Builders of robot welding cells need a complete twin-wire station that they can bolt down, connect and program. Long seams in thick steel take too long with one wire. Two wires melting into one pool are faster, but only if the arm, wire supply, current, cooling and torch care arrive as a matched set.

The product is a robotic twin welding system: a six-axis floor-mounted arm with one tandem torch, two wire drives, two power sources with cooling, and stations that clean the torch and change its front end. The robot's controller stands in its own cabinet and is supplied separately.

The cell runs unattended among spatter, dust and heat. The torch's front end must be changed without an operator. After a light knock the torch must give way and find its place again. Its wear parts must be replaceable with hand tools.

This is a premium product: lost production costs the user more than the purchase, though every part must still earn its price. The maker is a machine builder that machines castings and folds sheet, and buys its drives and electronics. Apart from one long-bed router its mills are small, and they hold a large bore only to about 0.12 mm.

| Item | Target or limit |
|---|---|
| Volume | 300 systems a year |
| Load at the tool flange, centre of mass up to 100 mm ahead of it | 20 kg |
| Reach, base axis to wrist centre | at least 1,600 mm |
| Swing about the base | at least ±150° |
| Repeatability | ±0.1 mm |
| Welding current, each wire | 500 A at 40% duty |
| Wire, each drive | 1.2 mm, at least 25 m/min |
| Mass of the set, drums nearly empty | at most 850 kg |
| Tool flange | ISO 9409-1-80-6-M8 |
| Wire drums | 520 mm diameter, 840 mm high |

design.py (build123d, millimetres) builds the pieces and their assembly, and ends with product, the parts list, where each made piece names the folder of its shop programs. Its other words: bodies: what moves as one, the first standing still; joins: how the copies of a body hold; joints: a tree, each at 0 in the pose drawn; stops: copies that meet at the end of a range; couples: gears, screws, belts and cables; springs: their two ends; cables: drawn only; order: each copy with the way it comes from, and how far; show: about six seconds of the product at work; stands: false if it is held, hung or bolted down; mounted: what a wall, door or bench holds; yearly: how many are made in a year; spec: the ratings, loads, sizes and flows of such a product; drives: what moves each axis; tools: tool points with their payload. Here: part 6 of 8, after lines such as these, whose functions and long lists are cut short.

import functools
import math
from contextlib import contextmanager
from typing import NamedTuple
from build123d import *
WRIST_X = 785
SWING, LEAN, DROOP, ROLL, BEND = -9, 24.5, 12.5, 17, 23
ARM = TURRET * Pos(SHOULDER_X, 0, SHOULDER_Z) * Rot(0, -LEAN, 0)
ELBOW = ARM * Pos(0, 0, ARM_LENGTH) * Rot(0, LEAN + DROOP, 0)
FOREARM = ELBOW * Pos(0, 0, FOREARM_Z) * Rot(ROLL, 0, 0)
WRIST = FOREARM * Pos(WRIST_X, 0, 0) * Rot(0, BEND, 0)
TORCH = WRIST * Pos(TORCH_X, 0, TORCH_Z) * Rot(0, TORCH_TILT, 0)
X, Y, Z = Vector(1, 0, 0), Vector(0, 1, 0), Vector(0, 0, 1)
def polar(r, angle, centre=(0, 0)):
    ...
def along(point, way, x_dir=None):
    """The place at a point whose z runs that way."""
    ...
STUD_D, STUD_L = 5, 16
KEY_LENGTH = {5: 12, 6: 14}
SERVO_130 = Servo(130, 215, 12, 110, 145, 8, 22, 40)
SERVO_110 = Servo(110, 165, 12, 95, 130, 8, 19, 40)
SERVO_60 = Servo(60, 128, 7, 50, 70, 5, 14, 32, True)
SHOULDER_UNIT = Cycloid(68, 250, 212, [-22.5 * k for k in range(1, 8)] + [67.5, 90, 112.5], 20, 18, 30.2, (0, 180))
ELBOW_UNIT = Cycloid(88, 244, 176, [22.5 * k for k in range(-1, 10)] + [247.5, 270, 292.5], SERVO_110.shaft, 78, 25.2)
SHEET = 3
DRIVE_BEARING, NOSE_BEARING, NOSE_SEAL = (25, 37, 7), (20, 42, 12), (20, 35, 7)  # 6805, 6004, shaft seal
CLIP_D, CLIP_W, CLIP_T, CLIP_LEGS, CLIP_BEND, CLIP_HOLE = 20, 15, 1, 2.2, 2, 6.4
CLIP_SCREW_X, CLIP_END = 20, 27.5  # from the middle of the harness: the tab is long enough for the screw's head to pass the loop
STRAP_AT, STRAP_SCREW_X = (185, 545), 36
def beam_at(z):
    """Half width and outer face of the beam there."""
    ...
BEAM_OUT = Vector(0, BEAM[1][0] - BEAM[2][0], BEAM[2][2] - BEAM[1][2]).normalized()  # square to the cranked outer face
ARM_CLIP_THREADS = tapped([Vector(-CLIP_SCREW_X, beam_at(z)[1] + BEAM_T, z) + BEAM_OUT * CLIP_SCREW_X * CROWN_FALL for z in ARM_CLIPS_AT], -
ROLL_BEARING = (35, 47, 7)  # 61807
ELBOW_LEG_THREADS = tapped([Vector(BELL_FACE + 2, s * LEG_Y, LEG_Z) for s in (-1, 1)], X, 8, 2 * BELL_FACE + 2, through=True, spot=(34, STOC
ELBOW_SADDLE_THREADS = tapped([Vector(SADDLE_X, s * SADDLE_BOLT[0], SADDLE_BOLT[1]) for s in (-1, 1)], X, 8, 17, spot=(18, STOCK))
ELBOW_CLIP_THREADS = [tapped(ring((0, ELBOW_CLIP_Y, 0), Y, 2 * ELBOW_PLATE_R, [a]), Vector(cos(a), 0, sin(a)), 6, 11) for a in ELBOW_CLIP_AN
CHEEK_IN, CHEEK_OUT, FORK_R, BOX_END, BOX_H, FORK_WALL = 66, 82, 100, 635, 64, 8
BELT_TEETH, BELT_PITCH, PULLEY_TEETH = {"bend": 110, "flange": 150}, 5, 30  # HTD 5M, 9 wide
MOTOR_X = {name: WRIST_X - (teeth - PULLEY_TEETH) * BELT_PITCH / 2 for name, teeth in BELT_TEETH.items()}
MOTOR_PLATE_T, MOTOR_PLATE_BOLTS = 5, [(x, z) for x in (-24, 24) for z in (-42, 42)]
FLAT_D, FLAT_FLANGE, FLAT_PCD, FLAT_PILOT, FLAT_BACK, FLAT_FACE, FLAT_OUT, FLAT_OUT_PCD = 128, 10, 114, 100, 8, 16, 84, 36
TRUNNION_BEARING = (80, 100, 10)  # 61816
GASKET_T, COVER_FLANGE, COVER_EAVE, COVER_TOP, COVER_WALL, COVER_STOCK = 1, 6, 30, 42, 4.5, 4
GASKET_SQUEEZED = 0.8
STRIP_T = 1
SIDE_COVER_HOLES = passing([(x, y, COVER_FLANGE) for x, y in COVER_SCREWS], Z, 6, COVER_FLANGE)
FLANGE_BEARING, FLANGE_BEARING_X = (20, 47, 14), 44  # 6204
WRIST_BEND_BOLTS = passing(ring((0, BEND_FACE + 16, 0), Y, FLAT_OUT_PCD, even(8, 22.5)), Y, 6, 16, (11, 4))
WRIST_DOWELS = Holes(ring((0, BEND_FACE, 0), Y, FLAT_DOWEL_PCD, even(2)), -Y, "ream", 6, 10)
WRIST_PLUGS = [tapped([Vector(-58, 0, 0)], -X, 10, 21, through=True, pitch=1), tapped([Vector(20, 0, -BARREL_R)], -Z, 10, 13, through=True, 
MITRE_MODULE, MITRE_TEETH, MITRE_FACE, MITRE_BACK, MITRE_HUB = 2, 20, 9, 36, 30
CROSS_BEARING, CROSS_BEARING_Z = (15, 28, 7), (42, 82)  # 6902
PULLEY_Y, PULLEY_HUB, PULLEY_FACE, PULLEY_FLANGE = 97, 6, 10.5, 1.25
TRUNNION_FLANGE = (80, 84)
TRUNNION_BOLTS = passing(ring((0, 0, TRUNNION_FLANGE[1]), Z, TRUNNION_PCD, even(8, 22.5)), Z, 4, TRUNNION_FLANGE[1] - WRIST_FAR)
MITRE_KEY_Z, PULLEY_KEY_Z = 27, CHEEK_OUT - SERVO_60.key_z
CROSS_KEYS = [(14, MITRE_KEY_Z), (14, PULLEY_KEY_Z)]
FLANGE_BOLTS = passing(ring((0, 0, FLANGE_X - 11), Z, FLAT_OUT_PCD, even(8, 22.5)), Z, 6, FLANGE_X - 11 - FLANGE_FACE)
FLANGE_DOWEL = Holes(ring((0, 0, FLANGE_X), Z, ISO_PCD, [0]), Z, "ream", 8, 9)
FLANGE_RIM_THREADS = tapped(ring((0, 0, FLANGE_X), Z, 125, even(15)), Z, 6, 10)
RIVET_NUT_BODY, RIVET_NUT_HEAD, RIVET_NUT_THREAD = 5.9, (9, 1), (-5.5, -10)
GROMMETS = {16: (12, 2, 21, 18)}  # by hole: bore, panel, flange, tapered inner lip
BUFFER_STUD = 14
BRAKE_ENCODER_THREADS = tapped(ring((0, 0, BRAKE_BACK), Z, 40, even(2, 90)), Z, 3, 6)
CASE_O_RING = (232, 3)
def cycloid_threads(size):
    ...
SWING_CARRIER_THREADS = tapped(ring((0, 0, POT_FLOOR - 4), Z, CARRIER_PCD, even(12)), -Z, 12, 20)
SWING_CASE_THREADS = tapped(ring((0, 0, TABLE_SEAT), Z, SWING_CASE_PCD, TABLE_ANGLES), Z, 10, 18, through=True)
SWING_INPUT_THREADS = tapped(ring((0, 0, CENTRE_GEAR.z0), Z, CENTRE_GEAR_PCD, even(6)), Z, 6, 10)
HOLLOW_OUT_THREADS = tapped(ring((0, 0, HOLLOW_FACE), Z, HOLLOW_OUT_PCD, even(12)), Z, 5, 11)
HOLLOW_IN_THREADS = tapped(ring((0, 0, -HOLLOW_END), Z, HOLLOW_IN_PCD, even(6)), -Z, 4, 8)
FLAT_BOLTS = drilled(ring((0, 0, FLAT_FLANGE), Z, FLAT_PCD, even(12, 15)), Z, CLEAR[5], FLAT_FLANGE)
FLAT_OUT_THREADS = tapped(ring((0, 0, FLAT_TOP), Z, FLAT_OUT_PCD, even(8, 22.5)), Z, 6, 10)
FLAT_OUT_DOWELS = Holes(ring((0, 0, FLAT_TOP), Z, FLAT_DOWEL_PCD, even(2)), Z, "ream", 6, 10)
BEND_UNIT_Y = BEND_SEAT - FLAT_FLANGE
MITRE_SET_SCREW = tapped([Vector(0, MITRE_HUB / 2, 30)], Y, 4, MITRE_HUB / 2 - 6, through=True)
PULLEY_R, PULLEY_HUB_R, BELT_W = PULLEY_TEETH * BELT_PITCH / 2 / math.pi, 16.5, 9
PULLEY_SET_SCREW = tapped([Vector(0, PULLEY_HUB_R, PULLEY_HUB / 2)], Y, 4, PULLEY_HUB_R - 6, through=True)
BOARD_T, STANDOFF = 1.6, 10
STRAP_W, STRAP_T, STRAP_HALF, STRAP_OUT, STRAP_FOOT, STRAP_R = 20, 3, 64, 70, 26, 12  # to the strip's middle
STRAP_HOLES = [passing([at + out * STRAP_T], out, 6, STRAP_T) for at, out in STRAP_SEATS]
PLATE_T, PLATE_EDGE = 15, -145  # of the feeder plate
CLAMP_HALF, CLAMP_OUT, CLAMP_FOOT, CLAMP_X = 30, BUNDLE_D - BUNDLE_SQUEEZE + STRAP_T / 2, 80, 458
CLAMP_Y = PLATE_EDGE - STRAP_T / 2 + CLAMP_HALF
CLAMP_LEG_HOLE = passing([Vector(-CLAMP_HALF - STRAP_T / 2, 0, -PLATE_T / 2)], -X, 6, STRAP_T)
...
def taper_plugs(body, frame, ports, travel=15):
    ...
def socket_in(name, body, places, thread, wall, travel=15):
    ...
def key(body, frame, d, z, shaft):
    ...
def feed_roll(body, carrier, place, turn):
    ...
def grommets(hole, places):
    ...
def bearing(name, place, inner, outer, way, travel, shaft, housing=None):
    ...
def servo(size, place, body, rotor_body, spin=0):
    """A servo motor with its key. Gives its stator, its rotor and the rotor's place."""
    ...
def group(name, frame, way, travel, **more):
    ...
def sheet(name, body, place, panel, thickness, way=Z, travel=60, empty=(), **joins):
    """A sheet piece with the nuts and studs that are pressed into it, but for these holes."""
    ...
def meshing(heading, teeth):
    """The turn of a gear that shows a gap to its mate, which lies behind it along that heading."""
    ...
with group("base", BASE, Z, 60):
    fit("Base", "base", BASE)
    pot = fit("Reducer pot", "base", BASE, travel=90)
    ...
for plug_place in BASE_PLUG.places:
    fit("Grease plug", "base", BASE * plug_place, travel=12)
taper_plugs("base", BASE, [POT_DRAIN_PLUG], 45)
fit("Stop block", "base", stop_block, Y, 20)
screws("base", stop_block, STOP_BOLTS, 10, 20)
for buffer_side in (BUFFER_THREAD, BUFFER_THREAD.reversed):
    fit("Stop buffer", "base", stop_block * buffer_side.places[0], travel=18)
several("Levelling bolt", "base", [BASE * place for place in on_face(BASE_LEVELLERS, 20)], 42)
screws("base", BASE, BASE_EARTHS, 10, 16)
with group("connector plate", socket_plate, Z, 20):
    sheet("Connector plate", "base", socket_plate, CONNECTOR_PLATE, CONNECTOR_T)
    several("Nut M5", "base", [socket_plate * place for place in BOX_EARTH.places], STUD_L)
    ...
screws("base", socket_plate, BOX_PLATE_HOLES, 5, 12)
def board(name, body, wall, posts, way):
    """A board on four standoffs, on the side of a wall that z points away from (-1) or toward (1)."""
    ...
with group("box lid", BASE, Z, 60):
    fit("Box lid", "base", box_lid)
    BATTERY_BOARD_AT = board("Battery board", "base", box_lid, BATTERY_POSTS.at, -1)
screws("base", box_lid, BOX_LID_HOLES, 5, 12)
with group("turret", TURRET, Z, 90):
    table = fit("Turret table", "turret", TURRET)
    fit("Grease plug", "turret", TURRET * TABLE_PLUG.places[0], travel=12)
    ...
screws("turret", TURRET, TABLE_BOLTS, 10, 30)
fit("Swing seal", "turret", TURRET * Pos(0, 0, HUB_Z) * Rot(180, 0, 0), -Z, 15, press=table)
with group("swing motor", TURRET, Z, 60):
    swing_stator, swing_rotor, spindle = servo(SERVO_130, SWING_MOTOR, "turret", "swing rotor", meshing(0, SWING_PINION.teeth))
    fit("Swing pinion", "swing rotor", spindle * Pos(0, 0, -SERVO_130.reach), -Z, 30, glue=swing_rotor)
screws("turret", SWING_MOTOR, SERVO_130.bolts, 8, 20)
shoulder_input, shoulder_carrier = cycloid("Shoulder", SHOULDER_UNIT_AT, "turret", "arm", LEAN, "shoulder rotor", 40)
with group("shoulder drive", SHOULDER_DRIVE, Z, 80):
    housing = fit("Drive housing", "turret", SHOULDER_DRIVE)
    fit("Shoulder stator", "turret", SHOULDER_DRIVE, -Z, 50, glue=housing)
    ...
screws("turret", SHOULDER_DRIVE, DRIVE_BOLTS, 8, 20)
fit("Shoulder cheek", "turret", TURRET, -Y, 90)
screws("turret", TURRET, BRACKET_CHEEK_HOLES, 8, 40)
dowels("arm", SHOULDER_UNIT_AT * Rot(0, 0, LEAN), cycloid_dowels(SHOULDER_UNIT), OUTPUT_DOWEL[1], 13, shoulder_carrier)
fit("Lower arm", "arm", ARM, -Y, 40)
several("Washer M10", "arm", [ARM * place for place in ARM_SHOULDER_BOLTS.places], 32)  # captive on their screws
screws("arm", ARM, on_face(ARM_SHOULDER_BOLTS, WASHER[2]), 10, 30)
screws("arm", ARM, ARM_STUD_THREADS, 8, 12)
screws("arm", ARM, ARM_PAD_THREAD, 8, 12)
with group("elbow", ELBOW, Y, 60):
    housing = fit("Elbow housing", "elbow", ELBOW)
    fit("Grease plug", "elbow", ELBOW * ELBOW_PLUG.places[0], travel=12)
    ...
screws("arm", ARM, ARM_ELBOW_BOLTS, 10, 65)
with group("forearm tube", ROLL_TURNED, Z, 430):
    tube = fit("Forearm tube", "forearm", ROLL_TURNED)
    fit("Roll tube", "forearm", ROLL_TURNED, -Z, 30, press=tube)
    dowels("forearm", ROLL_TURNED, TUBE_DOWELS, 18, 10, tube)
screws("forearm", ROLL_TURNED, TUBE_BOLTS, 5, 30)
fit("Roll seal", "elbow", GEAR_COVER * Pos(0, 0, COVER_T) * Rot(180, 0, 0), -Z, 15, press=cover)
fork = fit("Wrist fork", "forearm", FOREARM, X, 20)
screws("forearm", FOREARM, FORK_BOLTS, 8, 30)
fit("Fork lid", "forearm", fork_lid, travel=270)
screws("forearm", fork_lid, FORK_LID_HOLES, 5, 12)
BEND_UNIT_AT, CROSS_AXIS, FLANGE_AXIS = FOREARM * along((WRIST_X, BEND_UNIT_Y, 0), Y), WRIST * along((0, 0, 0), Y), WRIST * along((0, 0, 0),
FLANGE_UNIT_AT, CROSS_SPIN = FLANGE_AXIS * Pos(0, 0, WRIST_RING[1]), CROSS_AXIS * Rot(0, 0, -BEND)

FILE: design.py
MITRE_SPIN = Rot(0, 0, BEND + 180 / MITRE_TEETH)
with group("wrist body", FOREARM, X, 220):
    wrist = fit("Wrist body", "wrist", WRIST)
    taper_plugs("wrist", WRIST, WRIST_PLUGS)
dowels("wrist", WRIST, WRIST_DOWELS, 18, 9, wrist)
bend_unit = unit(BEND_UNIT_AT, [("Wrist reducer spline", "forearm"), ("Wrist reducer cup", "wrist", Rot(0, 0, BEND)), ("Bend reducer generator", "bend input")], -Z, 40)
screws("forearm", BEND_UNIT_AT, [place * Pos(0, 0, -FLAT_FLANGE) * Rot(180, 0, 0) for place in FLAT_BOLTS.places], 5, 20)
several("Screw M6x25", "wrist", [WRIST * place for place in WRIST_BEND_BOLTS.places], 165)
with group("trunnion", CROSS_AXIS, Z, 90):
    trunnion = fit("Trunnion", "wrist", CROSS_AXIS)
    with group("cross shaft", CROSS_AXIS, Z, 90):
        shaft = fit("Cross shaft", "cross shaft", CROSS_SPIN)
        for z, way in zip(CROSS_BEARING_Z, (-Z, Z)):
            bearing("6902", CROSS_AXIS * Pos(0, 0, z), "cross shaft", "wrist", way, 45, shaft)
    JOINS.append(["Bearing 6902 outer ring-1", trunnion, "glue"])
    fit("Bore circlip", "wrist", CROSS_AXIS * Pos(0, 0, CROSS_BEARING_Z[1] + CROSS_BEARING[2] + 0.05), travel=35, snap=trunnion)
    key("cross shaft", CROSS_SPIN, *CROSS_KEYS[0], shaft)
    key("cross shaft", CROSS_SPIN, *CROSS_KEYS[1], shaft)
    fit("Mitre gear", "cross shaft", CROSS_SPIN, -Z, 30)
    screws("cross shaft", CROSS_SPIN, on_face(MITRE_SET_SCREW, -2), 4, 6, "Set screw")
    bearing("61816", CROSS_AXIS * Pos(0, 0, TRUNNION_FLANGE[0] - TRUNNION_BEARING[2]), "wrist", "forearm", -Z, 80, trunnion)
JOINS.append(["Bearing 61816 outer ring-1", fork, "glue"])
screws("wrist", CROSS_AXIS, TRUNNION_BOLTS, 4, 30)
with group("flange reducer", FLANGE_AXIS, Z, 120):
    flange_unit = unit(FLANGE_UNIT_AT, [("Wrist reducer spline", "wrist"), ("Wrist reducer cup", "flange"), ("Flange reducer generator", "flange input", MITRE_SPIN)])
    bearing("6204", FLANGE_AXIS * Pos(0, 0, FLANGE_BEARING_X), "flange input", "wrist", -Z, 55, flange_unit[2])
    key("flange input", FLANGE_AXIS * MITRE_SPIN, *CROSS_KEYS[0], flange_unit[2])
    fit("Mitre gear", "flange input", FLANGE_AXIS * MITRE_SPIN, -Z, 30)
    screws("flange input", FLANGE_AXIS * MITRE_SPIN, on_face(MITRE_SET_SCREW, -2), 4, 6, "Set screw")
JOINS.append(["Bearing 6204 outer ring-1", wrist, "glue"])
screws("wrist", FLANGE_UNIT_AT, FLAT_BOLTS, 5, 18)
dowels("flange", FLANGE_UNIT_AT, FLAT_OUT_DOWELS, 18, 9, flange_unit[1])
fit("Tool flange", "flange", FLANGE_AXIS, travel=20)
screws("flange", FLANGE_AXIS, FLANGE_BOLTS, 6, 22)
key("bend input", BEND_UNIT_AT, 14, -PULLEY_KEY_Z - BEND_UNIT_Y, bend_unit[2])
WRIST_MOTORS, WRIST_SERVOS = {}, {}
for s, name, driven in ((-1, "bend", "bend input"), (1, "flange", "cross shaft")):
    cheek = FOREARM * along((0, s * CHEEK_OUT, 0), Y * s)
    motor_plate, pulley_z = cheek * Pos(MOTOR_X[name], 0, 0), PULLEY_Y - CHEEK_OUT
    WRIST_MOTORS[name] = motor_plate * Rot(180, 0, 0) * Rot(0, 0, 90 - 90 * s)
    with group(f"{name} motor", cheek, Z, 140):
        *WRIST_SERVOS[name], _ = servo(SERVO_60, WRIST_MOTORS[name], "forearm", f"{name} rotor", 90 - 90 * s)
        fit("Motor plate", "forearm", motor_plate, travel=40)
        screws("forearm", WRIST_MOTORS[name], SERVO_60.bolts, 5, 12)
    screws("forearm", motor_plate, [Pos(x, z, MOTOR_PLATE_T) for x, z in MOTOR_PLATE_BOLTS], 5, 14)
    for body, x in ((f"{name} rotor", MOTOR_X[name]), (driven, WRIST_X)):
        fit("Pulley", body, cheek * Pos(x, 0, pulley_z), travel=25)
        screws(body, cheek * Pos(x, 0, pulley_z), on_face(PULLEY_SET_SCREW, 13 - PULLEY_HUB_R), 4, 6, "Set screw")
    step([copy(f"{name.capitalize()} belt", "forearm", motor_plate * Pos(0, 0, pulley_z + PULLEY_HUB + PULLEY_FLANGE + PULLEY_FACE / 2))], cheek, Z, 0, in_place="wound")  # an endless belt, laid on with the motor slid forward
    fit("Cover gasket", "forearm", cheek, travel=45)
    cover_at = cheek * Pos(0, 0, GASKET_SQUEEZED)
    cover = fit("Side cover", "forearm", cover_at, travel=45)
    screws("forearm", cover_at, SIDE_COVER_HOLES, 6, 16)
    fit("Name strip", "forearm", cover_at * Pos(0, 0, COVER_TOP - STRIP_T), travel=5, glue=cover)

# Two clips on each link hold the ends of the harness's loop at the elbow
ARM_CLIPS = [ARM * along(at, ARM_CLIP_THREADS.out) * Rot(0, 0, 180) * Pos(-CLIP_SCREW_X, 0) for at in ARM_CLIP_THREADS.at]
ELBOW_CLIPS = [ELBOW * along(holes.at[0], holes.out, -Y) * Pos(-CLIP_SCREW_X, 0) for holes in ELBOW_CLIP_THREADS]
for body, clips in (("arm", ARM_CLIPS), ("elbow", ELBOW_CLIPS)):
    for clip in clips:
        unit(clip, [("P-clip band", body), ("P-clip liner", body)], travel=15)
        screws(body, clip, [Pos(CLIP_SCREW_X, 0, CLIP_LEGS)], 6, 12, "Thread lock screw")

# Straps, platform and feeder
for strap in (ARM * along((0, beam_at(z)[1], z), BEAM_OUT, X) for z in STRAP_AT):
    fit("Strap", "arm", strap, travel=20)
    for foot in STRAP_HOLES:
        several("Screw M6x12", "arm", [strap * foot.places[0]], STRAP_OUT + 20)
FEEDER_FLOOR, REAR_FACE = ELBOW * Pos(0, 0, FEEDER_Z), ELBOW * along((FEEDER_REAR, 0, 0), X)
FRONT_FACE = ELBOW * along((FEEDER_FRONT, 0, 0), X)
WIRE_DRIVES = {name: ELBOW * along((FEEDER_FRONT, y, z), Y) for name, (y, z) in zip(("lead", "trail"), WIRE_AT)}
STEM_CLAMPS = {name: FRONT_FACE * Pos(*at) * Rot(0, 0, turn) for name, at, turn in zip(WIRE_DRIVES, WIRE_AT, (0, -60))}
STEM_SCREWS = {name: clamp * on_face(STEM_BOLT, LUG_PALM[1])[0] for name, clamp in STEM_CLAMPS.items()}
STEM_LUGS = {"lead": STEM_SCREWS["lead"] * Rot(0, 180, 0), "trail": STEM_SCREWS["trail"] * Pos(0, 0, -LUG_PALM[1]) * Rot(0, 0, 110)}
SOCKET_LUGS = [FRONT_FACE * Pos(*LEAD_SOCKET, -12) * Rot(0, 180, 0), REAR_FACE * Pos(*TRAIL_SOCKET, 12) * Rot(0, 0, 205)]
ROLL_HEADINGS = [math.degrees(math.atan2(ROLL_Y - PINION_Y, x - PINION_X)) for x in ROLLS_X]


def insulated_screws(holes):
    several("Shoulder washer", "elbow", [FEEDER_FLOOR * place for place in holes.places], 6)
    screws("elbow", FEEDER_FLOOR, on_face(holes, WASHER_FLANGE[1]), 6, 25)


def cable_lug(place, length):
    fit("Cable lug", "elbow", place, travel=6)
    screws("elbow", place, [Pos(0, 0, LUG_PALM[1])], 8, length)

with group("feeder", ELBOW, Z, 150):
    plate_at = ELBOW * Pos(0, 0, PLATFORM_Z)
    fit("Feeder plate", "elbow", plate_at)
    fit("Platform", "elbow", plate_at * Pos(0, 0, -PLATFORM_T), -Z, 20)
    screws("elbow", plate_at * Pos(0, 0, -PLATFORM_T), PLATFORM_BOLTS, 8, 16)
    fit("Feeder pad", "elbow", plate_at * Pos(0, 0, PLATE_T), travel=20)
    sheet("Feeder chassis", "elbow", FEEDER_FLOOR, CHASSIS, SHEET, travel=20)
    insulated_screws(FLOOR_BOLTS[1])
    for name, places, size in (("Current socket", [LEAD_SOCKET], 25), ("Harness socket", DATA_SOCKETS, 25), ("Hose coupling", MEDIA_SOCKETS, 12)):
        socket_in(name, "elbow", [FRONT_FACE * Pos(*p) for p in places], size, SHEET)
    cable_lug(SOCKET_LUGS[0], 16)
    for (name, drive), (y, z) in zip(WIRE_DRIVES.items(), WIRE_AT):
        socket = FRONT_FACE * Pos(y, z)
        with group(f"{name} frame", socket, Z, 30):
            frame = fit("Socket frame", "elbow", socket)
            for insert in several("Insert M4", "elbow", [socket * place for place in FRAME_INSERTS.places], 8):
                JOINS.append([insert, frame, "press"])
        screws("elbow", socket, FRAME_HOLES, 5, 16)
        screws("elbow", socket, FRAME_RIM_HOLE, 4, 14, "Button screw")
        with group(f"{name} drive", drive, -X, 130):
            plate = fit("Drive plate", "elbow", drive)
            fit("Wire guide", "elbow", drive * Pos(PINION_X, 0), -Z, 12, press=plate)
            fit("Motor insulator", "elbow", drive * Pos(PINION_X, PINION_Y, DRIVE_BACK_Y), travel=8)
            several("Motor bush", "elbow", [drive * place for place in PLATE_MOTOR_BOLTS.places], 26)
            motor = drive * Pos(PINION_X, PINION_Y, FEED_MOTOR_Y)
            spin = Rot(0, 0, 90)
            unit(motor, [("Feed motor", "elbow"), ("Feed motor shaft", f"{name} pinion", spin)], travel=45)
            screws("elbow", drive, on_face(PLATE_MOTOR_BOLTS, BUSH_FLANGE[1]), 4, 25)
            fit("Feed pinion", f"{name} pinion", drive * Pos(PINION_X, PINION_Y) * spin, -Z, 25)
            screws(f"{name} pinion", drive * Pos(PINION_X, PINION_Y) * spin, on_face(FEED_PINION_SCREW, -1), 4, 5, "Set screw")
            for k, (x, pivot, spring, s, heading) in enumerate(zip(ROLLS_X, PIVOTS_X, SPRINGS_X, LEVER_WAYS, ROLL_HEADINGS), 1):
                turn, lever = meshing(heading, FEED_ROLL.teeth) + (heading - 90) * FEED_PINION.teeth / FEED_ROLL.teeth, f"{name} lever {k}"
                feed_roll(f"{name} feed roll {k}", "elbow", drive * Pos(x, ROLL_Y), turn)
                with group(lever, drive, -Y, 20):
                    fit("Pressure lever", lever, drive * Pos(pivot, 0, DRIVE_Y + LEVER_HALF) * Rot(0, 90 - 90 * s, 0))
                    feed_roll(f"{name} pressure roll {k}", lever, drive * Pos(x, -ROLL_Y), meshing(-90, FEED_ROLL.teeth) - 90 - turn)
                fit("Shoulder screw 12", "elbow", drive * Pos(pivot, -ROLL_Y, LEVER_BACK) * Rot(180, 0, 0), travel=26)
                seat_at = drive * along((spring, LEVER_TOP, LEVER_MIDDLE), -Y)
                fit("Pressure spring", "elbow", seat_at, travel=10)
                screws("elbow", seat_at, [Pos(0, 0, SPRING_FITTED)], 5, 55)
        live_screw = screws("elbow", socket, FRAME_DRIVE_BOLTS, 5, 16)[0]  # the socket covers the other
        fit("Screw cap", "elbow", socket * on_face(FRAME_DRIVE_BOLTS, 5)[0], travel=8, press=live_screw)
        stem_clamp = fit("Stem clamp", "elbow", STEM_CLAMPS[name], -X, 25)
        fit("Torch socket", "elbow", socket, travel=70, clamp=stem_clamp)
        screws("elbow", socket, SOCKET_BOLTS, 4, 10)
        step([copy("Cable lug", "elbow", STEM_LUGS[name])], STEM_SCREWS[name], Z, 6)
        screws("elbow", STEM_SCREWS[name], [Location()], 8, 20)
    pocket = FRONT_FACE * Pos(*POCKET_AT)
    fit("Grip pocket", "elbow", pocket, travel=10)
    screws("elbow", pocket, POCKET_HOLES, 4, 10, "Button screw")
    with group("rear wall", ELBOW, -X, 90):
        sheet("Feeder rear wall", "elbow", FEEDER_FLOOR, REAR_WALL, SHEET)
        socket_in("Current socket", "elbow", [REAR_FACE * Pos(*TRAIL_SOCKET) * Rot(180, 0, 0)], 25, SHEET)
        socket_in("Harness socket", "elbow", [REAR_FACE * Pos(*STOP_SOCKET) * Rot(180, 0, 0)], 25, SHEET)
        cable_lug(SOCKET_LUGS[1], 16)
        socket_in("Wire inlet", "elbow", [REAR_FACE * Pos(*p) * Rot(180, 0, 0) for p in WIRE_AT], 20, SHEET, 80)
        FEEDER_BOARD_PLACE = board("Feeder board", "elbow", REAR_FACE, BOARD_POSTS.at, 1)
        fit("Gas valve", "elbow", REAR_FACE * Pos(*VALVE_AT, SHEET), travel=20)
        screws("elbow", REAR_FACE, [Pos(VALVE_AT[0] + y, VALVE_AT[1]) * Rot(180, 0, 0) for y in VALVE_SCREWS], 4, 10)
    insulated_screws(FLOOR_BOLTS[0])
    hood = ELBOW * Pos(0, 0, FEEDER_TOP - HOOD_T)
    fit("Feeder hood", "elbow", hood, -X, 220)
    several("Thumb screw", "elbow", [hood * place for place in HOOD_HOLES.places], 10)
    several("Hose pack plug", "elbow", [FRONT_FACE * Pos(y, z, SOCKET_FACE) for y, z in WIRE_AT], 20)
    clamp = plate_at * Pos(CLAMP_X, CLAMP_Y, PLATE_T) * Rot(0, 0, 90)
    fit("Bundle clamp", "elbow", clamp, travel=15)
    for clamp_holes in (CLAMP_HOLES, CLAMP_LEG_HOLE):
        screws("elbow", clamp, clamp_holes, 6, 12)
screws("elbow", ELBOW, on_face(ELBOW_LEG_THREADS, PLATFORM_T) + on_face(ELBOW_SADDLE_THREADS, PLATFORM_T), 8, 20)

# Collision mount and torch
dowels("flange", FLANGE_AXIS, FLANGE_DOWEL, 16, 8, "Tool flange-1")
with group("mount base", FLANGE_AXIS, Z, 20):
    mount = fit("Mount base", "flange", FLANGE_AXIS)
    magnets = [magnet for d, pockets in MOUNT_MAGNETS.items() for magnet in several(f"Magnet {d}", "flange", [FLANGE_AXIS * place for place in on_face(pockets, -MAGNET_T)], 12)]
    JOINS.extend([magnet, mount, "glue"] for magnet in magnets)
    JOINS.extend([pin, mount, "press"] for pin in several("Locating pin", "flange", [FLANGE_AXIS * place for place in MOUNT_PINS.places], 12))
screws("flange", FLANGE_AXIS, MOUNT_BOLTS, 8, 30)
fit("Bellows", "flange", FLANGE_AXIS, travel=30)
TETHER_SCREW = FLANGE_AXIS * FLANGE_RIM_THREADS.places[2]
screws("flange", TETHER_SCREW, [Pos(0, 0, 2)], 6, 10)
TORCH_AXIS, BRACKET_AT = TORCH * along((0, 0, 0), X), WRIST * Rot(90, 0, 0)
with group("torch holder", FLANGE_AXIS, Z, 15):
    support = fit("Support flange", "flange", FLANGE_AXIS)
    JOINS.extend([support, magnet, "magnet"] for magnet in magnets)
    fit("Collision switch", "flange", FLANGE_AXIS * SUPPORT_SWITCH.places[0], travel=12)
    fit("Torch bracket", "flange", BRACKET_AT, X, 15)
    screws("flange", BRACKET_AT, TORCH_BRACKET_BOLTS, 8, 20)
    fit("Clamp saddle", "flange", TORCH_AXIS, Y, 15)
    screws("flange", TORCH_AXIS, SADDLE_SCREWS, 6, 14)


def in_torch(at, z):
    return [TORCH_AXIS * Pos(*p, z) for p in at]


def balls_moved(by):
    """The six balls so far out of their places."""
    return {ball: toward(TORCH_AXIS, Vector(*polar(by, a))) for ball, a in zip(balls, BALL_ANGLES)}


with group("torch body", TORCH_AXIS, Y, 60):
    torch_body = fit("Torch body", "flange", TORCH_AXIS)
    holder_bush = fit("Torch insulator", "flange", TORCH_AXIS, travel=85, glue=torch_body)
    with group("socket insert", TORCH_AXIS, Z, 70):
        insulator = fit("Socket insulator", "flange", TORCH_AXIS)
        for k, place in enumerate(in_torch(CONDUCTORS_AT, 0), 1):
            with group(f"contact {k}", TORCH_AXIS, -Z, 52):
                contact = fit("Contact socket", "flange", place, glue=insulator)
                fit("Liner sleeve", "flange", place * Pos(0, 0, CONTACT_Z[0]), -Z, 28, press=contact)
                fit("Contact band", "flange", place * Pos(0, 0, BAND_FLOOR), travel=20)
        for k, place in enumerate(in_torch(PORTS_AT, 0), 1):
            fit("Tube O-ring", "flange", place * Pos(0, 0, TAIL_Z[1] + GLAND_L / 2), -Z, 52)
            with group(f"tail {k}", TORCH_AXIS, -Z, 50):
                tail = fit("Hose tail", "flange", place, glue=insulator)
                fit("Flow stop", "flange", place, travel=STOP_L + 4, press=tail)
    JOINS.append([insulator, torch_body, "glue"])
    cuff = fit("Hose cuff", "flange", TORCH_AXIS, -Z, 15)
    for peg in BODY_CUFF_THREADS:
        several("Set screw M4x16", "flange", [TORCH_AXIS * on_face(peg, -3)[0]], 22)
    fit("Cuff clamp", "flange", TORCH_AXIS * Pos(0, 0, CUFF_Z[0] + 3), -Z, 20, clamp=cuff)
fit("Clamp cap", "flange", TORCH_AXIS, Y, 50, clamp=holder_bush)
screws("flange", TORCH_AXIS, CAP_BOLTS, 5, 20)
fit("Ball cage", "flange", TORCH_AXIS, travel=45)
lock_spring = fit("Lock spring", "flange", TORCH_AXIS * Pos(0, 0, SPRING_SEAT), travel=65)
balls = [fit("Lock ball", "flange", TORCH_AXIS * on_face(pocket, BALL_R - CAGE_R)[0], travel=8) for pocket in BALL_SEATS]
with group("lock sleeve", TORCH_AXIS, Z, 72, aside=balls_moved(-0.3)):
    lock_sleeve = fit("Lock sleeve", "lock sleeve", TORCH_AXIS)
    lock_ring = fit("Lock ring", "lock sleeve", TORCH_AXIS, -Z, 60, press=lock_sleeve, snap=lock_sleeve)
fit("Torch nut", "flange", TORCH_AXIS, travel=15)
NOZZLE = TORCH * neck_at(NOZZLE_AT)
with group("neck", TORCH_AXIS, Z, 55, aside={**balls_moved(1.8), **dict.fromkeys((lock_sleeve, lock_ring), toward(TORCH_AXIS, -Z * LOCK_TRAVEL))}):
    neck = fit("Neck shank", "flange", TORCH_AXIS)
    insulator = fit("Insulator", "flange", TORCH_AXIS * Pos(0, 0, NECK_PLUG_Z), -Z, 35, glue=neck)
    fit("Gas stub", "flange", *in_torch([GAS_AT], 0), -Z, 38, glue=insulator)
    for s, name in ((-1, "Return tube"), (1, "Coolant tube")):
        turn = Rot(0, 0, 90 - 90 * s)
        with group(f"{name} pole".lower(), TORCH, X, 120):
            bridge = fit("Cooling bridge", "flange", TORCH * neck_at(BRIDGE_S) * turn)
            tubes = [fit("Conductor", "flange", TORCH * Pos(0, s * TIP_Y), X, 160, solder=bridge), fit(name, "flange", TORCH, (Z - Y).normalized() * s, 10, solder=bridge)]
            cooling_block = fit("Cooling block", "flange", NOZZLE * Pos(0, 0, BLOCK_FACE) * turn, travel=40)
        JOINS.extend([tube, other, how] for tube in tubes for other, how in ((cooling_block, "solder"), (insulator, "glue")))
    several("Tube O-ring", "flange", [NOZZLE * Pos(*p, BLOCK_FACE + GLAND_L / 2) for p in COOLANT_AT], 8)
    with group("tip carrier", NOZZLE, Z, 70):
        collar = fit("Nozzle insulator", "flange", NOZZLE)
        fit("Tip carrier", "flange", NOZZLE, travel=15)
        screws("flange", NOZZLE, COLLAR_PIN_THREAD, 4, 6, "Set screw")
    for p in CONDUCTORS_AT:
        fit("Tip holder", "flange", NOZZLE * Pos(*p, BLOCK_FACE), travel=30)
    near = fit("Near neck shell", "flange", TORCH, -Y, 40, glue=neck)
    far = fit("Far neck shell", "flange", TORCH, Y, 40, glue=near)
    JOINS.extend([[far, neck, "glue"], [near, collar, "glue"], [far, collar, "glue"]])
with group("nozzle", NOZZLE, Z, 100):
    nozzle = fit("Gas nozzle", "flange", NOZZLE)
    with group("nozzle liner", NOZZLE, -Z, 70):
        liner = fit("Nozzle liner", "flange", NOZZLE)
        for p in COOLANT_AT:
            fit("Nozzle nipple", "flange", NOZZLE * Pos(*p, LINER_Z[0]), -Z, 8, solder=liner)
    JOINS.append([liner, nozzle, "solder"])
    for p in CONDUCTORS_AT:
        fit("Spatter guard", "flange", NOZZLE * Pos(*p, LINER_Z[0]), -Z, 75, glue=liner)  # with ceramic cement
    for p in COOLANT_AT:
        fit("Nipple O-ring", "flange", NOZZLE * Pos(*p, LINER_Z[0] + sum(NIPPLE_GROOVE) / 2), -Z, 35)
    with group("nozzle lever", NOZZLE, -Z, 0, path=[toward(NOZZLE, Vector(x, 0, z)) for x, z in ((-15, -7), (0, -24), (8, -3), (7, 0), (0, -40))]):
        hook = fit("Nozzle hook", "nozzle lever", NOZZLE * along((HOOK_GRIP[0], 0, 0), X, Z))
        fit("Dowel 3x6", "nozzle lever", NOZZLE * along((HOOK_STUD[0], HOOK_HALF - HOOK_T, HOOK_STUD[1]), Y), travel=6, press=hook)
for pivot in COLLAR_PIVOTS:
    wave_washer = fit("Wave washer M4", "flange", NOZZLE * pivot.places[0], X, 25)
    dowels("flange", NOZZLE, pivot, 8, pivot.depth, collar)
for p in CONDUCTORS_AT:
    fit("Contact tip", "flange", NOZZLE * Pos(*p, TIP_SEAT), travel=48)

# Floor units
SOURCES = [Pos(x, y, PALLET_Z + COOLER_H) for x, y in STACK_AT]
CONTROLLER = SOURCES[0] * along((-STACK_HALF - SIDE_T - CONTROLLER_OUT, 0, 0), X)


def stack_unit(name, at, deck, module, sides, sockets, controller=False):
    """The case of a cooler or source round its module, screwed to what it stands on."""
    mains = name == "Source"
    sheet("Tray", "base", at, TRAY, TRAY_T, travel=20, empty=[TRAY_NUTS, *[TRAY_EARTH] * (not mains)])
    several("Screw M5x10", "base", [at * Pos(x, y, TRAY_T) for x, y in STACK_BOLTS], 60)
    fit(module, "base", at, travel=50)
    several("Nut M5", "base", [at * Pos(*p) for p in MODULE_BOLTS.at + [(*p, TRAY_T) for p in TRAY_EARTH.at] * mains], STUD_L)
    rear = at * along((0, STACK_DEPTH + SIDE_T, 0), -Y)
    behind = lambda points: [rear * Pos(*p) * Rot(180, 0, 0) for p in points]
    with group(f"rear panel {len(AT['Tray'])}", rear, -Z, 30):
        panel = fit(f"{name} rear", "base", rear)
        socket_in("Harness socket", "base", behind(sockets), 25, SIDE_T)
        if mains:
            socket_in("Bundle gland", "base", behind([BUNDLE_AT]), 63, SIDE_T)
            socket_in("Mains gland", "base", behind([MAINS_AT]), 32, SIDE_T)
            socket_in("Hose coupling" if controller else "Blind plug", "base", behind([GAS_INLET]), 12, SIDE_T)
        else:
            for place in behind(HOSES_AT):
                fit("Cable bush", "base", place, travel=8, press=panel)
    sheet("Tray", "base", at * Pos(0, 0, deck) * Rot(0, 180, 0), TRAY, TRAY_T, -Z, 50, [TRAY_STUDS, TRAY_EARTH])
    screws("base", Location(), behind(end_screws(deck)), 5, 8, "Button screw")
    for s in (-1, 1):
        fit(sides, "base", at * along((s * STACK_HALF - SIDE_T * (s < 0), 0, 0), X), Z * s, 10)
        hung = controller and s < 0
        if hung:
            with group("controller", CONTROLLER, -Z, 10):
                case = sheet("Controller case", "base", CONTROLLER, CONTROLLER_CASE, TRAY_T)
                fit("Controller inlay", "base", CONTROLLER * Pos(0, 0, TRAY_T), travel=90, glue=case)
                grommets(16, [CONTROLLER * along((CONTROLLER_Y[1], CONTROLLER_MIDDLE[1] - u, v), X) for u, v in CONTROLLER_LEADS])
                socket_in("Closed gland", "base", [CONTROLLER * along((CONTROLLER_Y[1], CONTROLLER_MIDDLE[1] - u, v), X) for u, v in CONTROLLER_GLANDS], 20, TRAY_T)
        screws("base", at, [along((s * (STACK_HALF + SIDE_T + TRAY_T * hung), y, z), X * s) for y, z, _ in side_screws(deck).at], 5, 10 if hung else 8, "Button screw")


def front_screws(at, deck):
    several("Screw M5x8", "base", [at * along((x, MASK_Y - MASK_WALL, z), -Y) for x, z in end_screws(deck)], 90)

for k, (source, pallet, cooler_front) in enumerate(zip(SOURCES, PALLET_AT, ("Louvred cooler front", "Filler cooler front")), 1):
    cooler = source * Pos(0, 0, -COOLER_H)
    with group(f"stack {k}", cooler, X * (2 * k - 3), 30):
        sheet("Pallet half", "base", Pos(*pallet, PALLET_Z - SHEET), PALLET, SHEET)
        stack_unit("Cooler", cooler, COOLER_H, *(("Cooling set", "Cooler side") if k == 1 else ("Tank set", "Tank side")), [COOLER_SOCKET])
        mask = fit(cooler_front, "base", cooler, -Y, 20)
        front_screws(cooler, COOLER_H)
        if k == 1:
            fit("Cooler fascia", "base", cooler * along((0, 0, 0), -Y), travel=10, glue=mask)
        else:
            fit("Filler cap", "base", cooler * along((FILLER_AT[0], 0, FILLER_AT[1]), -Y), travel=22)
        stack_unit("Source", source, SOURCE_DECK, "Inverter", "Source side", SOURCE_SOCKETS.values(), k == 1)
        with group(f"source front {k}", source, -Y, 20):
            mask = fit("Source front", "base", source)
            for nut_holes in FRONT_NUT_HOLES:  # knurled, and upset behind the wall
                JOINS.extend([nut, mask, "press"] for nut in several("Rivet nut", "base", [source * place for place in nut_holes.places], 14))
        front_screws(source, SOURCE_DECK)
        fit("Source lid", "base", source * Pos(0, 0, SOURCE_DECK), travel=100)
        screws("base", source * Pos(0, 0, SOURCE_DECK), SOURCE_LID.holes[0], 5, 8, "Button screw")
        for s in (-1, 1):
            handle = source * Pos(0, 0, SOURCE_DECK) * handle_place(s)
            fit("Handle", "base", handle, -X, 40)
            screws("base", handle, on_face(HANDLE_THREADS, TRAY_T), 6, 12, "Button screw")
        fit("Socket panel", "base", source * SOCKET_PANEL, travel=10)
        screws("base", source * SOCKET_PANEL, SOCKET_PANEL_BOLTS, 4, 12, "Button screw")
        panel, screen, _ = unit(source * PANEL, [("Touch panel", "base"), ("Screen", "base"), ("Dial", "base", Pos(*KNOB_AT, PANEL_T))], travel=10)
        JOINS.append([screen, panel, "glue"])
        screws("base", source * PANEL, PANEL_BOLTS, 4, 12, "Button screw")
ties = [along((PALLET_AT[0][0] + PALLET_HALF[0] - SHEET, PALLET_AT[0][1] + p[0], PALLET_Z - p[1]), -X) for p in PALLET_TIES.at]
screws("base", Location(), ties, 8, 16)
several("Nut M8", "base", [place * Pos(0, 0, -2 * SHEET) * Rot(180, 0, 0) for place in ties], 12)
module = SOURCES[0] * along((-STACK_HALF - SIDE_T - CONTROLLER_OUT, CONTROLLER_Y[0], CONTROLLER_MIDDLE[1]), -Y)
fit("Controller module", "base", module, travel=200)
screws("base", module, MODULE_HOLES, 4, 8, "Button screw")
DRUMS = [Pos(*p) for p in DRUM_AT]
for k, at in enumerate(DRUMS, 1):
    drum = fit("Drum", "base", at)
    fit("Drum wire", "base", at, travel=DRUM_H, rests=drum)
    fit("Drum lid", "base", at, snap=drum)
    with group(f"unreeler {k}", at, Z, 40):
        beam_at_z, reel = at * Pos(0, 0, BRIDGE_Z - SHEET), at * Pos(REEL_X, 0, BRIDGE_Z)
        bridge = fit("Bridge beam", "base", beam_at_z)
        fit("Cable bush", "base", beam_at_z * Pos(REEL_X, 0) * Rot(180, 0, 0), travel=32, press=bridge)
        for turn in (0, 180):
            sheet("Bridge post", "base", beam_at_z * Pos(0, 0, -POST_T) * Rot(0, 0, turn), BRIDGE_POST, POST_T, -Z, 40)
            fit("Clamping knob", "base", beam_at_z * Rot(0, 0, turn) * Pos(KNOB_X, 0, SHEET), travel=15)
        fit("Unreeler cap", "base", reel, travel=10)
        fit("Unreeler", "base", reel * Pos(0, 0, REEL_CAP), travel=10)
        screws("base", beam_at_z, BRIDGE_REEL_HOLES, 6, 40)
        fit("Unreeler cap", "base", reel * Pos(0, 0, REEL_H - REEL_CAP), travel=10)
        fit("Unreeler outlet", "base", reel * Pos(0, 0, REEL_H), travel=45)
        fit("Unreeler knob", "base", reel * Pos(REEL_SCREWS[0], 0, REEL_H), travel=45)
    for thread_in_lid in LID_THREADS:
        screws("base", at, on_face(thread_in_lid, POST_T), 6, 12)
with group("changer", CHANGER, Z, 30):
    column = sheet("Changer column", "base", CHANGER * along((COLUMN_W, 0, 0), -X, Z), COLUMN, COLUMN_T)
    for y in (0, COLUMN_D - 38):
        fit("Column foot", "base", CHANGER * Pos(0, y), -Z, 20, weld=column)
    rack = fit("Neck rack", "base", CHANGER, travel=520)
    fit("Rack hood", "base", CHANGER * Pos(0, 0, RACK_Z[1]), travel=10)
    screws("base", CHANGER, on_face(RACK_HOOD_THREADS, TRAY_T), 6, 12, "Button screw")
    screws("base", CHANGER, on_face(RACK_THREADS, COLUMN_T), 8, 16)
    *blanks, port = (CHANGER * along((x, COLUMN_T + TRAY_T, z), -Y) for x, z in (*BLANK_AT, CHANGER_SOCKET))
    for blank in blanks:
        sheet("Blanking plate", "base", blank, BLANKING_PLATE, TRAY_T, -Z, 10)
        screws("base", blank, [Pos(*p, TRAY_T + COLUMN_T) for p in BLANK_SCREWS], 4, 10, "Button screw")
    with group("changer socket", CHANGER, Y, 0, path=[toward(CHANGER, move) for move in (COLUMN_D / 2 * Y, -COLUMN_W * X)]):
        sheet("Socket plate", "base", port, SOCKET_PLATE, TRAY_T)
        socket_in("Harness socket", "base", [port * Pos(0, 0, TRAY_T)], 25, TRAY_T)
    screws("base", port, [Pos(*p, TRAY_T + COLUMN_T) for p in PORT_SCREWS], 4, 10, "Button screw")
    port_cover = CHANGER * along((PORT_COVER_AT[0], 0, PORT_COVER_AT[1]), -Y)
    fit("Port cover", "base", port_cover, travel=10)
    screws("base", port_cover, PORT_COVER.holes[0], 4, 8, "Button screw")
    cover = CHANGER * along((-TRAY_T, 0, 0), X)
    fit("Column cover", "base", cover, -Z, 10)
    screws("base", cover, [Pos(p[0], p[1]) * Rot(180, 0, 0) for p in COLUMN_COVER_HOLES.at], 6, 12)
for y, (kind, tip) in zip(SPARE_Y, SPARE_TIPS.items()):
    coupling = [("Spare single coupling", "base")] * (kind == "single")
    neck = unit(CHANGER * Pos(SPARE_X, y) * SPARE_HUNG, [*coupling, (f"Spare {kind} neck", "base"), (f"Spare {kind} nozzle", "base", tip)], X.cross(Z), 70)[0]
    JOINS.append([neck, rack, "rests"])
with group("cabinet", CLEANER, Z, 30):
    floor = fit("Cabinet floor", "base", CLEANER * Pos(0, 0, CABINET_Z[0]))
    sheet("Cleaner plinth", "base", CLEANER * Pos(0, 0, CABINET_Z[0] - SHEET), PLINTH, SHEET, -Z, 20)
    screws("base", CLEANER * Pos(0, 0, CABINET_Z[0]), PLINTH_BOLTS, 6, 12)
    wall = sheet("Cabinet front", "base", CLEANER * along((0, TRAY_T, 0), -Y), CABINET_FRONT, TRAY_T, Y, 20, weld=floor)
    fit("Drawer guide", "base", CLEANER * Pos(0, 0, DRAWER_FLOOR - TRAY_T), Y, 20, weld=wall)
    back = fit("Cabinet back", "base", CLEANER * along((CABINET_W, CABINET_D - TRAY_T, 0), Y, -X), Z, 20, weld=floor)
    cabinet = sheet("Cabinet top", "base", CLEANER * Pos(0, 0, CABINET_Z[1] - CABINET_T), CABINET_TOP, CABINET_T, travel=20, weld=wall)
    JOINS.append(["Drawer guide-1", back, "weld"])
    door_magnet = fit("Magnet 15", "base", CLEANER * along((DOOR_MAGNET.at[0][0], MAGNET_T - HINGE_KNUCKLE, DOOR_MAGNET.at[0][1]), -Y), travel=12, glue=wall)
    DOOR_HINGE = CLEANER * Pos(DOOR[0], -HINGE_KNUCKLE / 2, (DOOR[2] + DOOR[3] - HINGE_L) / 2)
    leaves = unit(DOOR_HINGE, [("Wall leaf", "base"), ("Door leaf", "door")], -Y, 10)
    JOINS.append([leaves[0], wall, "weld"])
    door = fit("Cabinet door", "door", CLEANER * along((0, -HINGE_KNUCKLE, 0), -Y), travel=10, weld=leaves[1])
    with group("drawer", CLEANER, -Y, DRAWER_DEPTH + 10):
        box = fit("Drawer box", "drawer", CLEANER * Pos(0, 0, DRAWER_FLOOR))
        drawer = fit("Cabinet drawer", "drawer", CLEANER * along((0, 0, 0), -Y), travel=10, weld=box)
    fit("Canister guard", "base", CLEANER * Pos(0, 0, CABINET_Z[1]), travel=10)
    screws("base", CLEANER * Pos(0, 0, CABINET_Z[1]), POST_BOLTS, 6, 12)
    for parts, bolts in ((("Reamer", "Brush hood"), REAMER_BOLTS), (("Magnetic cleaner", "Cleaner panel", "Cleaner display"), COIL_BOLTS)):
        unit(CLEANER, [(name, "base") for name in parts], travel=450)
        screws("base", CLEANER, bolts, 6, 16)
    JOINS.append(["Brush hood-1", "Reamer-1", "rests"])  # it comes fixed to its unit
    fit("Canister", "base", CLEANER, travel=20, rests=cabinet)


# ---------------------------------------------------------------- the product
GREY, RED, DARK, BLACK = "#b2b3b5 paint", "#e2202a paint", "#4b4e53 paint", "#1e1e20 plastic"
IRON, DUCTILE, CAST_ALUMINIUM, ALUMINIUM, STEEL, GEAR_STEEL = "cast iron", "ductile iron", "aluminium A356", "aluminium 6061-T6", "mild steel S235", "case-hardening steel 16MnCr5"
PIECES = {}


def made(material, finish, *names, **more):
    PIECES.update({name: {"folder": name.lower().replace(" ", "_"), "material": material, "finish": finish, **more} for name in names})


def bought(label, *parts, **more):
    """Each part: name, material, finish, grams, and its tapped holes or threads."""
    for name, material, finish, grams, *holes in parts:
        threads = [thread for h in holes for thread in getattr(h, "threads", [h])]
        PIECES[name] = {"bought": label, "material": material, "finish": finish, "grams": grams, **({"threads": threads} if threads else {}), **more}


def thread(male, d, pitch, start, end):
    return {"male": male, "d": d, "pitch": pitch, "from": (0, 0, start), "to": (0, 0, end)}


made(IRON, GREY, "Base", "Reducer pot")
made(DUCTILE, GREY, "Turret table", "Shoulder bracket")
made(CAST_ALUMINIUM, GREY, "Shoulder cheek", "Lower arm", "Elbow housing", "Wrist fork", "Side cover", "Wrist body", "Drive housing", "Drive cap")
made(ALUMINIUM, GREY, "Gear cover", "Forearm tube")
made(ALUMINIUM, "aluminium", "Drive shield")
made(STEEL, GREY, "Box lid", "Connector plate", "Fork lid", "Stop block")
made(STEEL, "zinc steel", "Motor plate", "Blanking plate", "Socket plate", "Port cover")
made(STEEL, "steel", "Swing tube", "Roll tube")
made("steel C45", "steel", "Rotor shaft", "Rotor hub", "Roll shaft", "Trunnion", "Cross shaft")
made("alloy steel 42CrMo4", "zinc steel", "Stop dog")
made("steel C45", "nickel", "Tool flange", "Support flange")
made(GEAR_STEEL, "steel", "Centre gear", "Swing pinion", "Roll gear", "Roll pinion", "Feed roll", "Lock ring")
made("rubber NBR", "black rubber", "Cover gasket")
made("aluminium 5052-H32", "#3c3d40 paint", "Name strip")
made("FR4", "green", "Battery board", "Feeder board")
made(STEEL, DARK, "Strap", "Bundle clamp", "Platform", "Pallet half", "Changer column", "Column cover", "Column foot", "Nozzle hook")
made(STEEL, "#62656b paint", "Feeder chassis", "Feeder rear wall", "Bridge beam", "Bridge post", "Canister guard")
made(STEEL, DARK, "Source side", "Cooler side", "Tank side", "Controller inlay", "Drawer guide", "Cabinet floor", "Cabinet top", "Cabinet front", "Cabinet back", "Rack hood")
made(STEEL, RED, "Tray", "Source lid", "Source rear", "Cooler rear", "Drawer box", "Controller case", "Cleaner plinth", "Cabinet door", "Cabinet drawer")
made("PC-ABS V0", "#e2202a plastic", "Source front", "Louvred cooler front", "Filler cooler front")
made("aluminium 5052-H32", "#777b82 paint", "Cooler fascia")
made("aluminium 5052-H32", RED, "Feeder hood")
made(ALUMINIUM, "aluminium", "Handle", "Feeder plate", "Drive plate", "Pressure lever", "Torch bracket", "Clamp saddle", "Clamp cap")
made(ALUMINIUM, "aluminium", "Torch body", threads=[thread(True, *CAGE_THREAD, 76, BODY_END)])
made(ALUMINIUM, "#2a2a2c anodised aluminium", "Mount base")
made("alloy steel 42CrMo4", "blackened steel", "Neck shank")
made("alloy steel 42CrMo4", "blackened steel", "Ball cage", threads=[thread(False, *CAGE_THREAD, CAGE_Z, BODY_END - 4), thread(True, *NUT_THREAD, NUT_Z[0] + 2, NUT_Z[1])])
made("steel C45", "blackened steel", "Torch nut", threads=[thread(False, *NUT_THREAD, *NUT_Z)])
made("acetal (POM)", BLACK, "Feeder pad")
made("acetal (POM)", "#2f3032 plastic", "Lock sleeve")
made("PA6-GF30", "#55585e plastic", "Socket frame")
made("PA12", "#e2202a plastic", "Grip pocket")
made("spring steel", "steel", "Pressure spring", "Lock spring")
made("phenolic laminate", "#6b4a2b plastic", "Insulator", "Socket insulator", "Motor insulator", "Feed pinion")
made("phenolic laminate", "#2f3032 plastic", "Torch insulator", "Nozzle insulator")
made("PTFE", "white plastic", "Tip carrier")
made(CAST_ALUMINIUM, "#3d3e41 paint", "Near neck shell", "Far neck shell")
made("copper", "copper", "Conductor", "Coolant tube", "Return tube", "Gas stub", "Cooling bridge", "Contact socket", "Nozzle liner")
made("copper", "copper", "Cooling block", threads=BLOCK_THREAD.threads)
made("copper", "copper", "Tip holder", threads=[thread(True, *HOLDER_THREAD[:2], -2, -HOLDER_THREAD[2])])
made("brass C360", "brass", "Hose tail", "Wire guide", "Stem clamp", "Nozzle nipple")
made("PA12", BLACK, "Hose cuff")
made("brass CC754S", "brass", "Gas nozzle")

STANDARDS = {"Screw": "ISO4762", "Thread lock screw": "ISO4762", "Button screw": "ISO7380", "Set screw": "ISO4026", "Dowel": "ISO2338", "Nut": "ISO4032", "Washer": "ISO7089", "Wave washer": "DIN137", "Clinch nut": "CLINCH", "Stud": "STUD"}
for piece in AT:
    kind, _, size = piece.rpartition(" ")
    if kind in STANDARDS:
        PIECES[piece] = {"bought": f"{STANDARDS[kind]} {size}", "finish": "zinc steel"}
PIECES["Levelling bolt"] = {"bought": "ISO4017 M16x40", "finish": "zinc steel"}
PIECES["Insert M4"] = {"bought": "INSERT M4x5"}
PIECES.update({f"Magnet {d}": {"bought": f"MAGNET {d}x{MAGNET_T}"} for d in MAGNETS})
PIECES["Reducer O-ring"] = {"bought": "ORING {}x{}".format(*CASE_O_RING)}
PIECES["Tube O-ring"] = {"bought": "ORING {}x{}".format(*TUBE_O_RING), "material": "rubber FKM"}
PIECES["Nipple O-ring"] = {"bought": "ORING {}x{}".format(*NIPPLE_O_RING), "material": "rubber FKM"}
PIECES["Lock ball"] = {"bought": f"BALL {BALL_D}"}
for number in ("6004", "6204", "6805", "6902"):
    PIECES.update({f"Bearing {number} {name} ring": {"bought": f"BEARING {number}"} for name in ("inner", "outer")})
for number, sizes, grams in (("61807", ROLL_BEARING, 30), ("61816", TRUNNION_BEARING, 150)):
    bought("sealed thin section ball bearing {} {} x {} x {}".format(number, *sizes), *((f"Bearing {number} {name} ring", "bearing steel", "steel", grams * share) for name, share in (("inner", 0.4), ("outer", 0.6))))
for width, grams in ((5, 2.1), (6, 3.6)):
    bought(f"parallel key DIN6885 A {width} x {width} x {KEY_LENGTH[width]}, steel C45", (f"Key {width}", "steel C45", "steel", grams))
for length in (12, 20):
    bought(f"shoulder screw 8 x {length}, M6, ISO 7379, 12.9", (f"Shoulder screw {length}", "alloy steel 12.9", "blackened steel", 7 + 0.4 * length, thread(True, 6, 1, -2.6, -11)))
bought("bore circlip DIN 472 28 x 1.2, groove 29.4 x 1.3", ("Bore circlip", "spring steel", "blackened steel", 1.8), flexible=True)
bought("oil-filled sintered bronze bush ISO 2795, 8 x 11 x 16", ("Roll bush", "sintered bronze", "bronze", 4.8))
bought("nylon shoulder washer for M6, 8.8 x 2.8, flange 16 x 2", ("Shoulder washer", "PA6", "white plastic", 0.5))
bought("nylon insulating bush for M4, {1} x {2}, flange {3} x {4}".format(*MOTOR_BUSH, *BUSH_FLANGE), ("Motor bush", "PA6", "white plastic", 0.5))
bought("cover cap for an M5 socket head screw", ("Screw cap", "PE", BLACK, 0.2))
bought("knurled thumb screw M4 x 8, with collar, head 16 x 9.5", ("Thumb screw", "steel", "blackened steel", 8.6, thread(True, 4, 0.7, 0, -8)))
bought("rotary shaft seal 60 x 80 x 8, type A, nbr", ("Swing seal", "rubber", "black rubber", 39))
bought("rotary shaft seal 25 x 38 x 7, type A, nbr", ("Roll seal", "rubber", "black rubber", 9))
bought("rotary shaft seal {} x {} x {}, type A, fkm".format(*NOSE_SEAL), ("Drive seal", "rubber", "black rubber", 8))
bought("taper plug DIN 906 M10 x 1, steel, hexagon socket 5", ("Taper plug", STEEL, "zinc steel", 3.6, thread(True, 10, 1, 0, -8)))
bought("screw plug DIN908 M10x1, steel, hexagon socket 5", ("Grease plug", STEEL, "zinc steel", 7.3, thread(True, 10, 1, 0, -8)))
bought("polyurethane stop buffer 25 x 15, stud M8", ("Stop buffer", "steel", "black rubber", 22, thread(True, 8, 1.25, 0, -BUFFER_STUD)))
bought("brass board spacer M3 x 10, tapped through", ("Standoff", "brass", "brass", 1.8, thread(False, 3, 0.5, 0, STANDOFF)))
bought("blind rivet nut M4, flat head, sheet 0.5-3, steel", ("Rivet nut", "zinc steel", "zinc steel", 1.38, thread(False, 4, 0.7, *RIVET_NUT_THREAD)))
for hole, (bore, wall, *_) in GROMMETS.items():
    bought(f"push-through rubber grommet for a {hole} mm hole, {hole} x {bore}, {wall} mm panel", (f"Grommet {hole}", "rubber", "black rubber", round(0.08 * hole, 1)), flexible=True)
bought("push-in grommet for a 14 mm hole, bore 8, nbr", ("Cable bush", "rubber", "black rubber", 0.9))
bought("conduit gland M63 x 1.5 with strain relief, for 54 mm conduit", ("Bundle gland", "PA6", BLACK, 60, thread(True, 63, 1.5, 0, -12)))
bought("cable gland M32 x 1.5 with strain relief, for 13 to 21 mm cord", ("Mains gland", "PA6", BLACK, 24, thread(True, 32, 1.5, 0, -12)))
bought("cable gland M20 x 1.5, closed by its sealing plug", ("Closed gland", "PA6", BLACK, 16, thread(True, 20, 1.5, 0, -12)))
bought("hardened press-in locating pin 6 s6 x 8 with tapered nose", ("Locating pin", "bearing steel", "steel", 2.1))
bought("keyed circular panel socket M25 x 1.5, 630 V, 30 A", ("Harness socket", "brass", "nickel", 60, thread(True, 25, 1.5, 0, -12)))
bought("coded heavy-duty panel connector size 10B, one side lever, 690 V, 9 contacts of 40 A, 12 of 10 A, and earth", ("Motor connector", "aluminium and PC", "#8a8d91 paint", 260))
bought("coded heavy-duty panel connector size 10B, one side lever, 250 V, 42 contacts of 10 A, and earth", ("Signal connector", "aluminium and PC", "#8a8d91 paint", 230))
bought("insulated welding current socket 70 to 95 mm2, 600 A, M25 x 1.5, terminal M8", ("Current socket", "brass", "brass", 110, thread(True, 25, 1.5, 0, -12), SOCKET_TERMINAL))
bought("tubular crimp lug 70 mm2, M8, tinned copper", ("Cable lug", "copper", "nickel", 36))
bought("bulkhead quick coupling for coolant or gas, bore 5, M12 x 1", ("Hose coupling", "brass", "brass", 22, thread(True, 12, 1, 0, -12)))
bought("blind plug M12 x 1 for a panel hole", ("Blind plug", "brass", "nickel", 9, thread(True, 12, 1, 0, -8)))

for size, watts, torque, grams in ((SERVO_130, 2500, 8, 11500), (SERVO_110, 1500, 4.8, 6400), (SERVO_60, 400, 1.27, 1700)):
    shares = (("case", "aluminium", "#2c2e31 paint", 0.25), ("stator", "electrical steel and copper", "copper", 0.38), ("rotor", "steel and NdFeB", "steel", 0.2), ("brake", "steel", "steel", 0.15), ("encoder", "FR4", "green", 0.02))
    bought(f"AC servo motor {size.side} square, 400 V, {watts} W, {torque} N m, 24 V brake, absolute encoder", *((f"Servo {size.side} {name}", material, finish, round(grams * share)) for name, material, finish, share in shares))
bought("frameless servo motor 200 x 28, 400 V, 4000 W, 13 N m", ("Shoulder stator", "electrical steel and copper", "copper", 3400), ("Shoulder magnets", "steel and NdFeB", "steel", 950))
bought("slim spring-applied brake 16 N m, 24 V, bore 20, 110 x 32", ("Brake magnet", "steel", "blackened steel", 1350, BRAKE_ENCODER_THREADS), ("Brake disc", "aluminium and lining", "steel", 240))
bought("multi-turn absolute encoder 20 bit, 5 V, hollow shaft 10", ("Shoulder encoder", "aluminium", BLACK, 60))
bought(
    "hollow cycloidal reducer 35 to 1, 1960 N m, with main bearings and seal",
    ("Swing reducer carrier", "steel", "steel", 16000, SWING_CARRIER_THREADS), ("Swing reducer discs", "bearing steel", "steel", 7500), ("Swing reducer case", "ductile iron", "blackened steel", 19500, SWING_CASE_THREADS),
    ("Swing reducer input", "steel", "steel", 2000, SWING_INPUT_THREADS), ("Swing reducer bearing", "bearing steel", "steel", 1100),
)
for joint, size, ratio, torque, finish, grams in (("Shoulder", SHOULDER_UNIT, 171, 1960, "blackened steel", 21000), ("Elbow", ELBOW_UNIT, 141, 1080, GREY, 22500)):
    bought(
        f"cycloidal reducer {ratio} to 1, {torque} N m, with main bearings and seal",
        (f"{joint} reducer case", "ductile iron", finish, 0.38 * grams), (f"{joint} reducer carrier", "steel", "steel", 0.39 * grams, cycloid_threads(size)),
        (f"{joint} reducer discs", "bearing steel", "steel", 0.16 * grams), (f"{joint} reducer bearing", "bearing steel", "steel", 0.05 * grams), (f"{joint} reducer input", "steel", "steel", 0.02 * grams),
    )
bought(
    "hollow strain wave reducer size 32, 80 to 1, 118 N m, with crossed roller bearing for 580 N m of tilt",
    ("Roll reducer spline", "steel", "steel", 2300), ("Roll reducer cup", "steel", "steel", 1000, HOLLOW_OUT_THREADS), ("Roll reducer generator", "steel", "steel", 700, HOLLOW_IN_THREADS),
)
bought(
    "flat strain wave reducer size 32, 80 to 1, 83 N m, with crossed roller bearing and input shaft",
    ("Wrist reducer spline", "steel", "blackened steel", 950), ("Wrist reducer cup", "steel", "steel", 700, FLAT_OUT_THREADS), ("Bend reducer generator", "steel", "steel", 400), ("Flange reducer generator", "steel", "steel", 600),
)
bought("mitre gear module 2, 20 teeth, hardened, bore 14, keyway", ("Mitre gear", "steel", "blackened steel", 110, MITRE_SET_SCREW))
bought("timing pulley HTD 5M, 30 teeth, 9 mm belt, bore 14, keyway", ("Pulley", "aluminium 6061", "aluminium", 65, PULLEY_SET_SCREW))
for name, teeth in BELT_TEETH.items():
    bought(f"timing belt round-tooth 5 mm, 9 wide, endless, {teeth * BELT_PITCH} long, {teeth} teeth", (f"{name.capitalize()} belt", "rubber", "black rubber", round(0.15 * teeth)), flexible=True)
bought("brushless planetary gear motor 42 mm, 24 V, 3 A, 450 rpm, 1.1 N m, with driver and encoder", ("Feed motor", "steel and zinc", "blackened steel", 780, FEED_MOTOR_THREADS), ("Feed motor shaft", "steel C45", "steel", 35))
bought("central torch socket 500 A with wire guide", ("Torch socket", "brass and PA6", BLACK, 210, thread(True, *SOCKET_THREAD[:2], SOCKET_FACE, SOCKET_FACE + SOCKET_THREAD[2])))
bought("central torch plug 500 A with kink guard", ("Hose pack plug", "brass and PA6", BLACK, 420, thread(False, *SOCKET_THREAD[:2], 0, SOCKET_THREAD[2] + 1)))
bought("insulated quick coupling for a wire conduit, M20 x 1.5", ("Wire inlet", "brass and PA6", BLACK, 45, thread(True, 20, 1.5, 0, -12)))
bought("gas solenoid valve 2/2, 24 V, 5 W, closed at rest", ("Gas valve", "brass", "brass", 160, VALVE_THREADS))
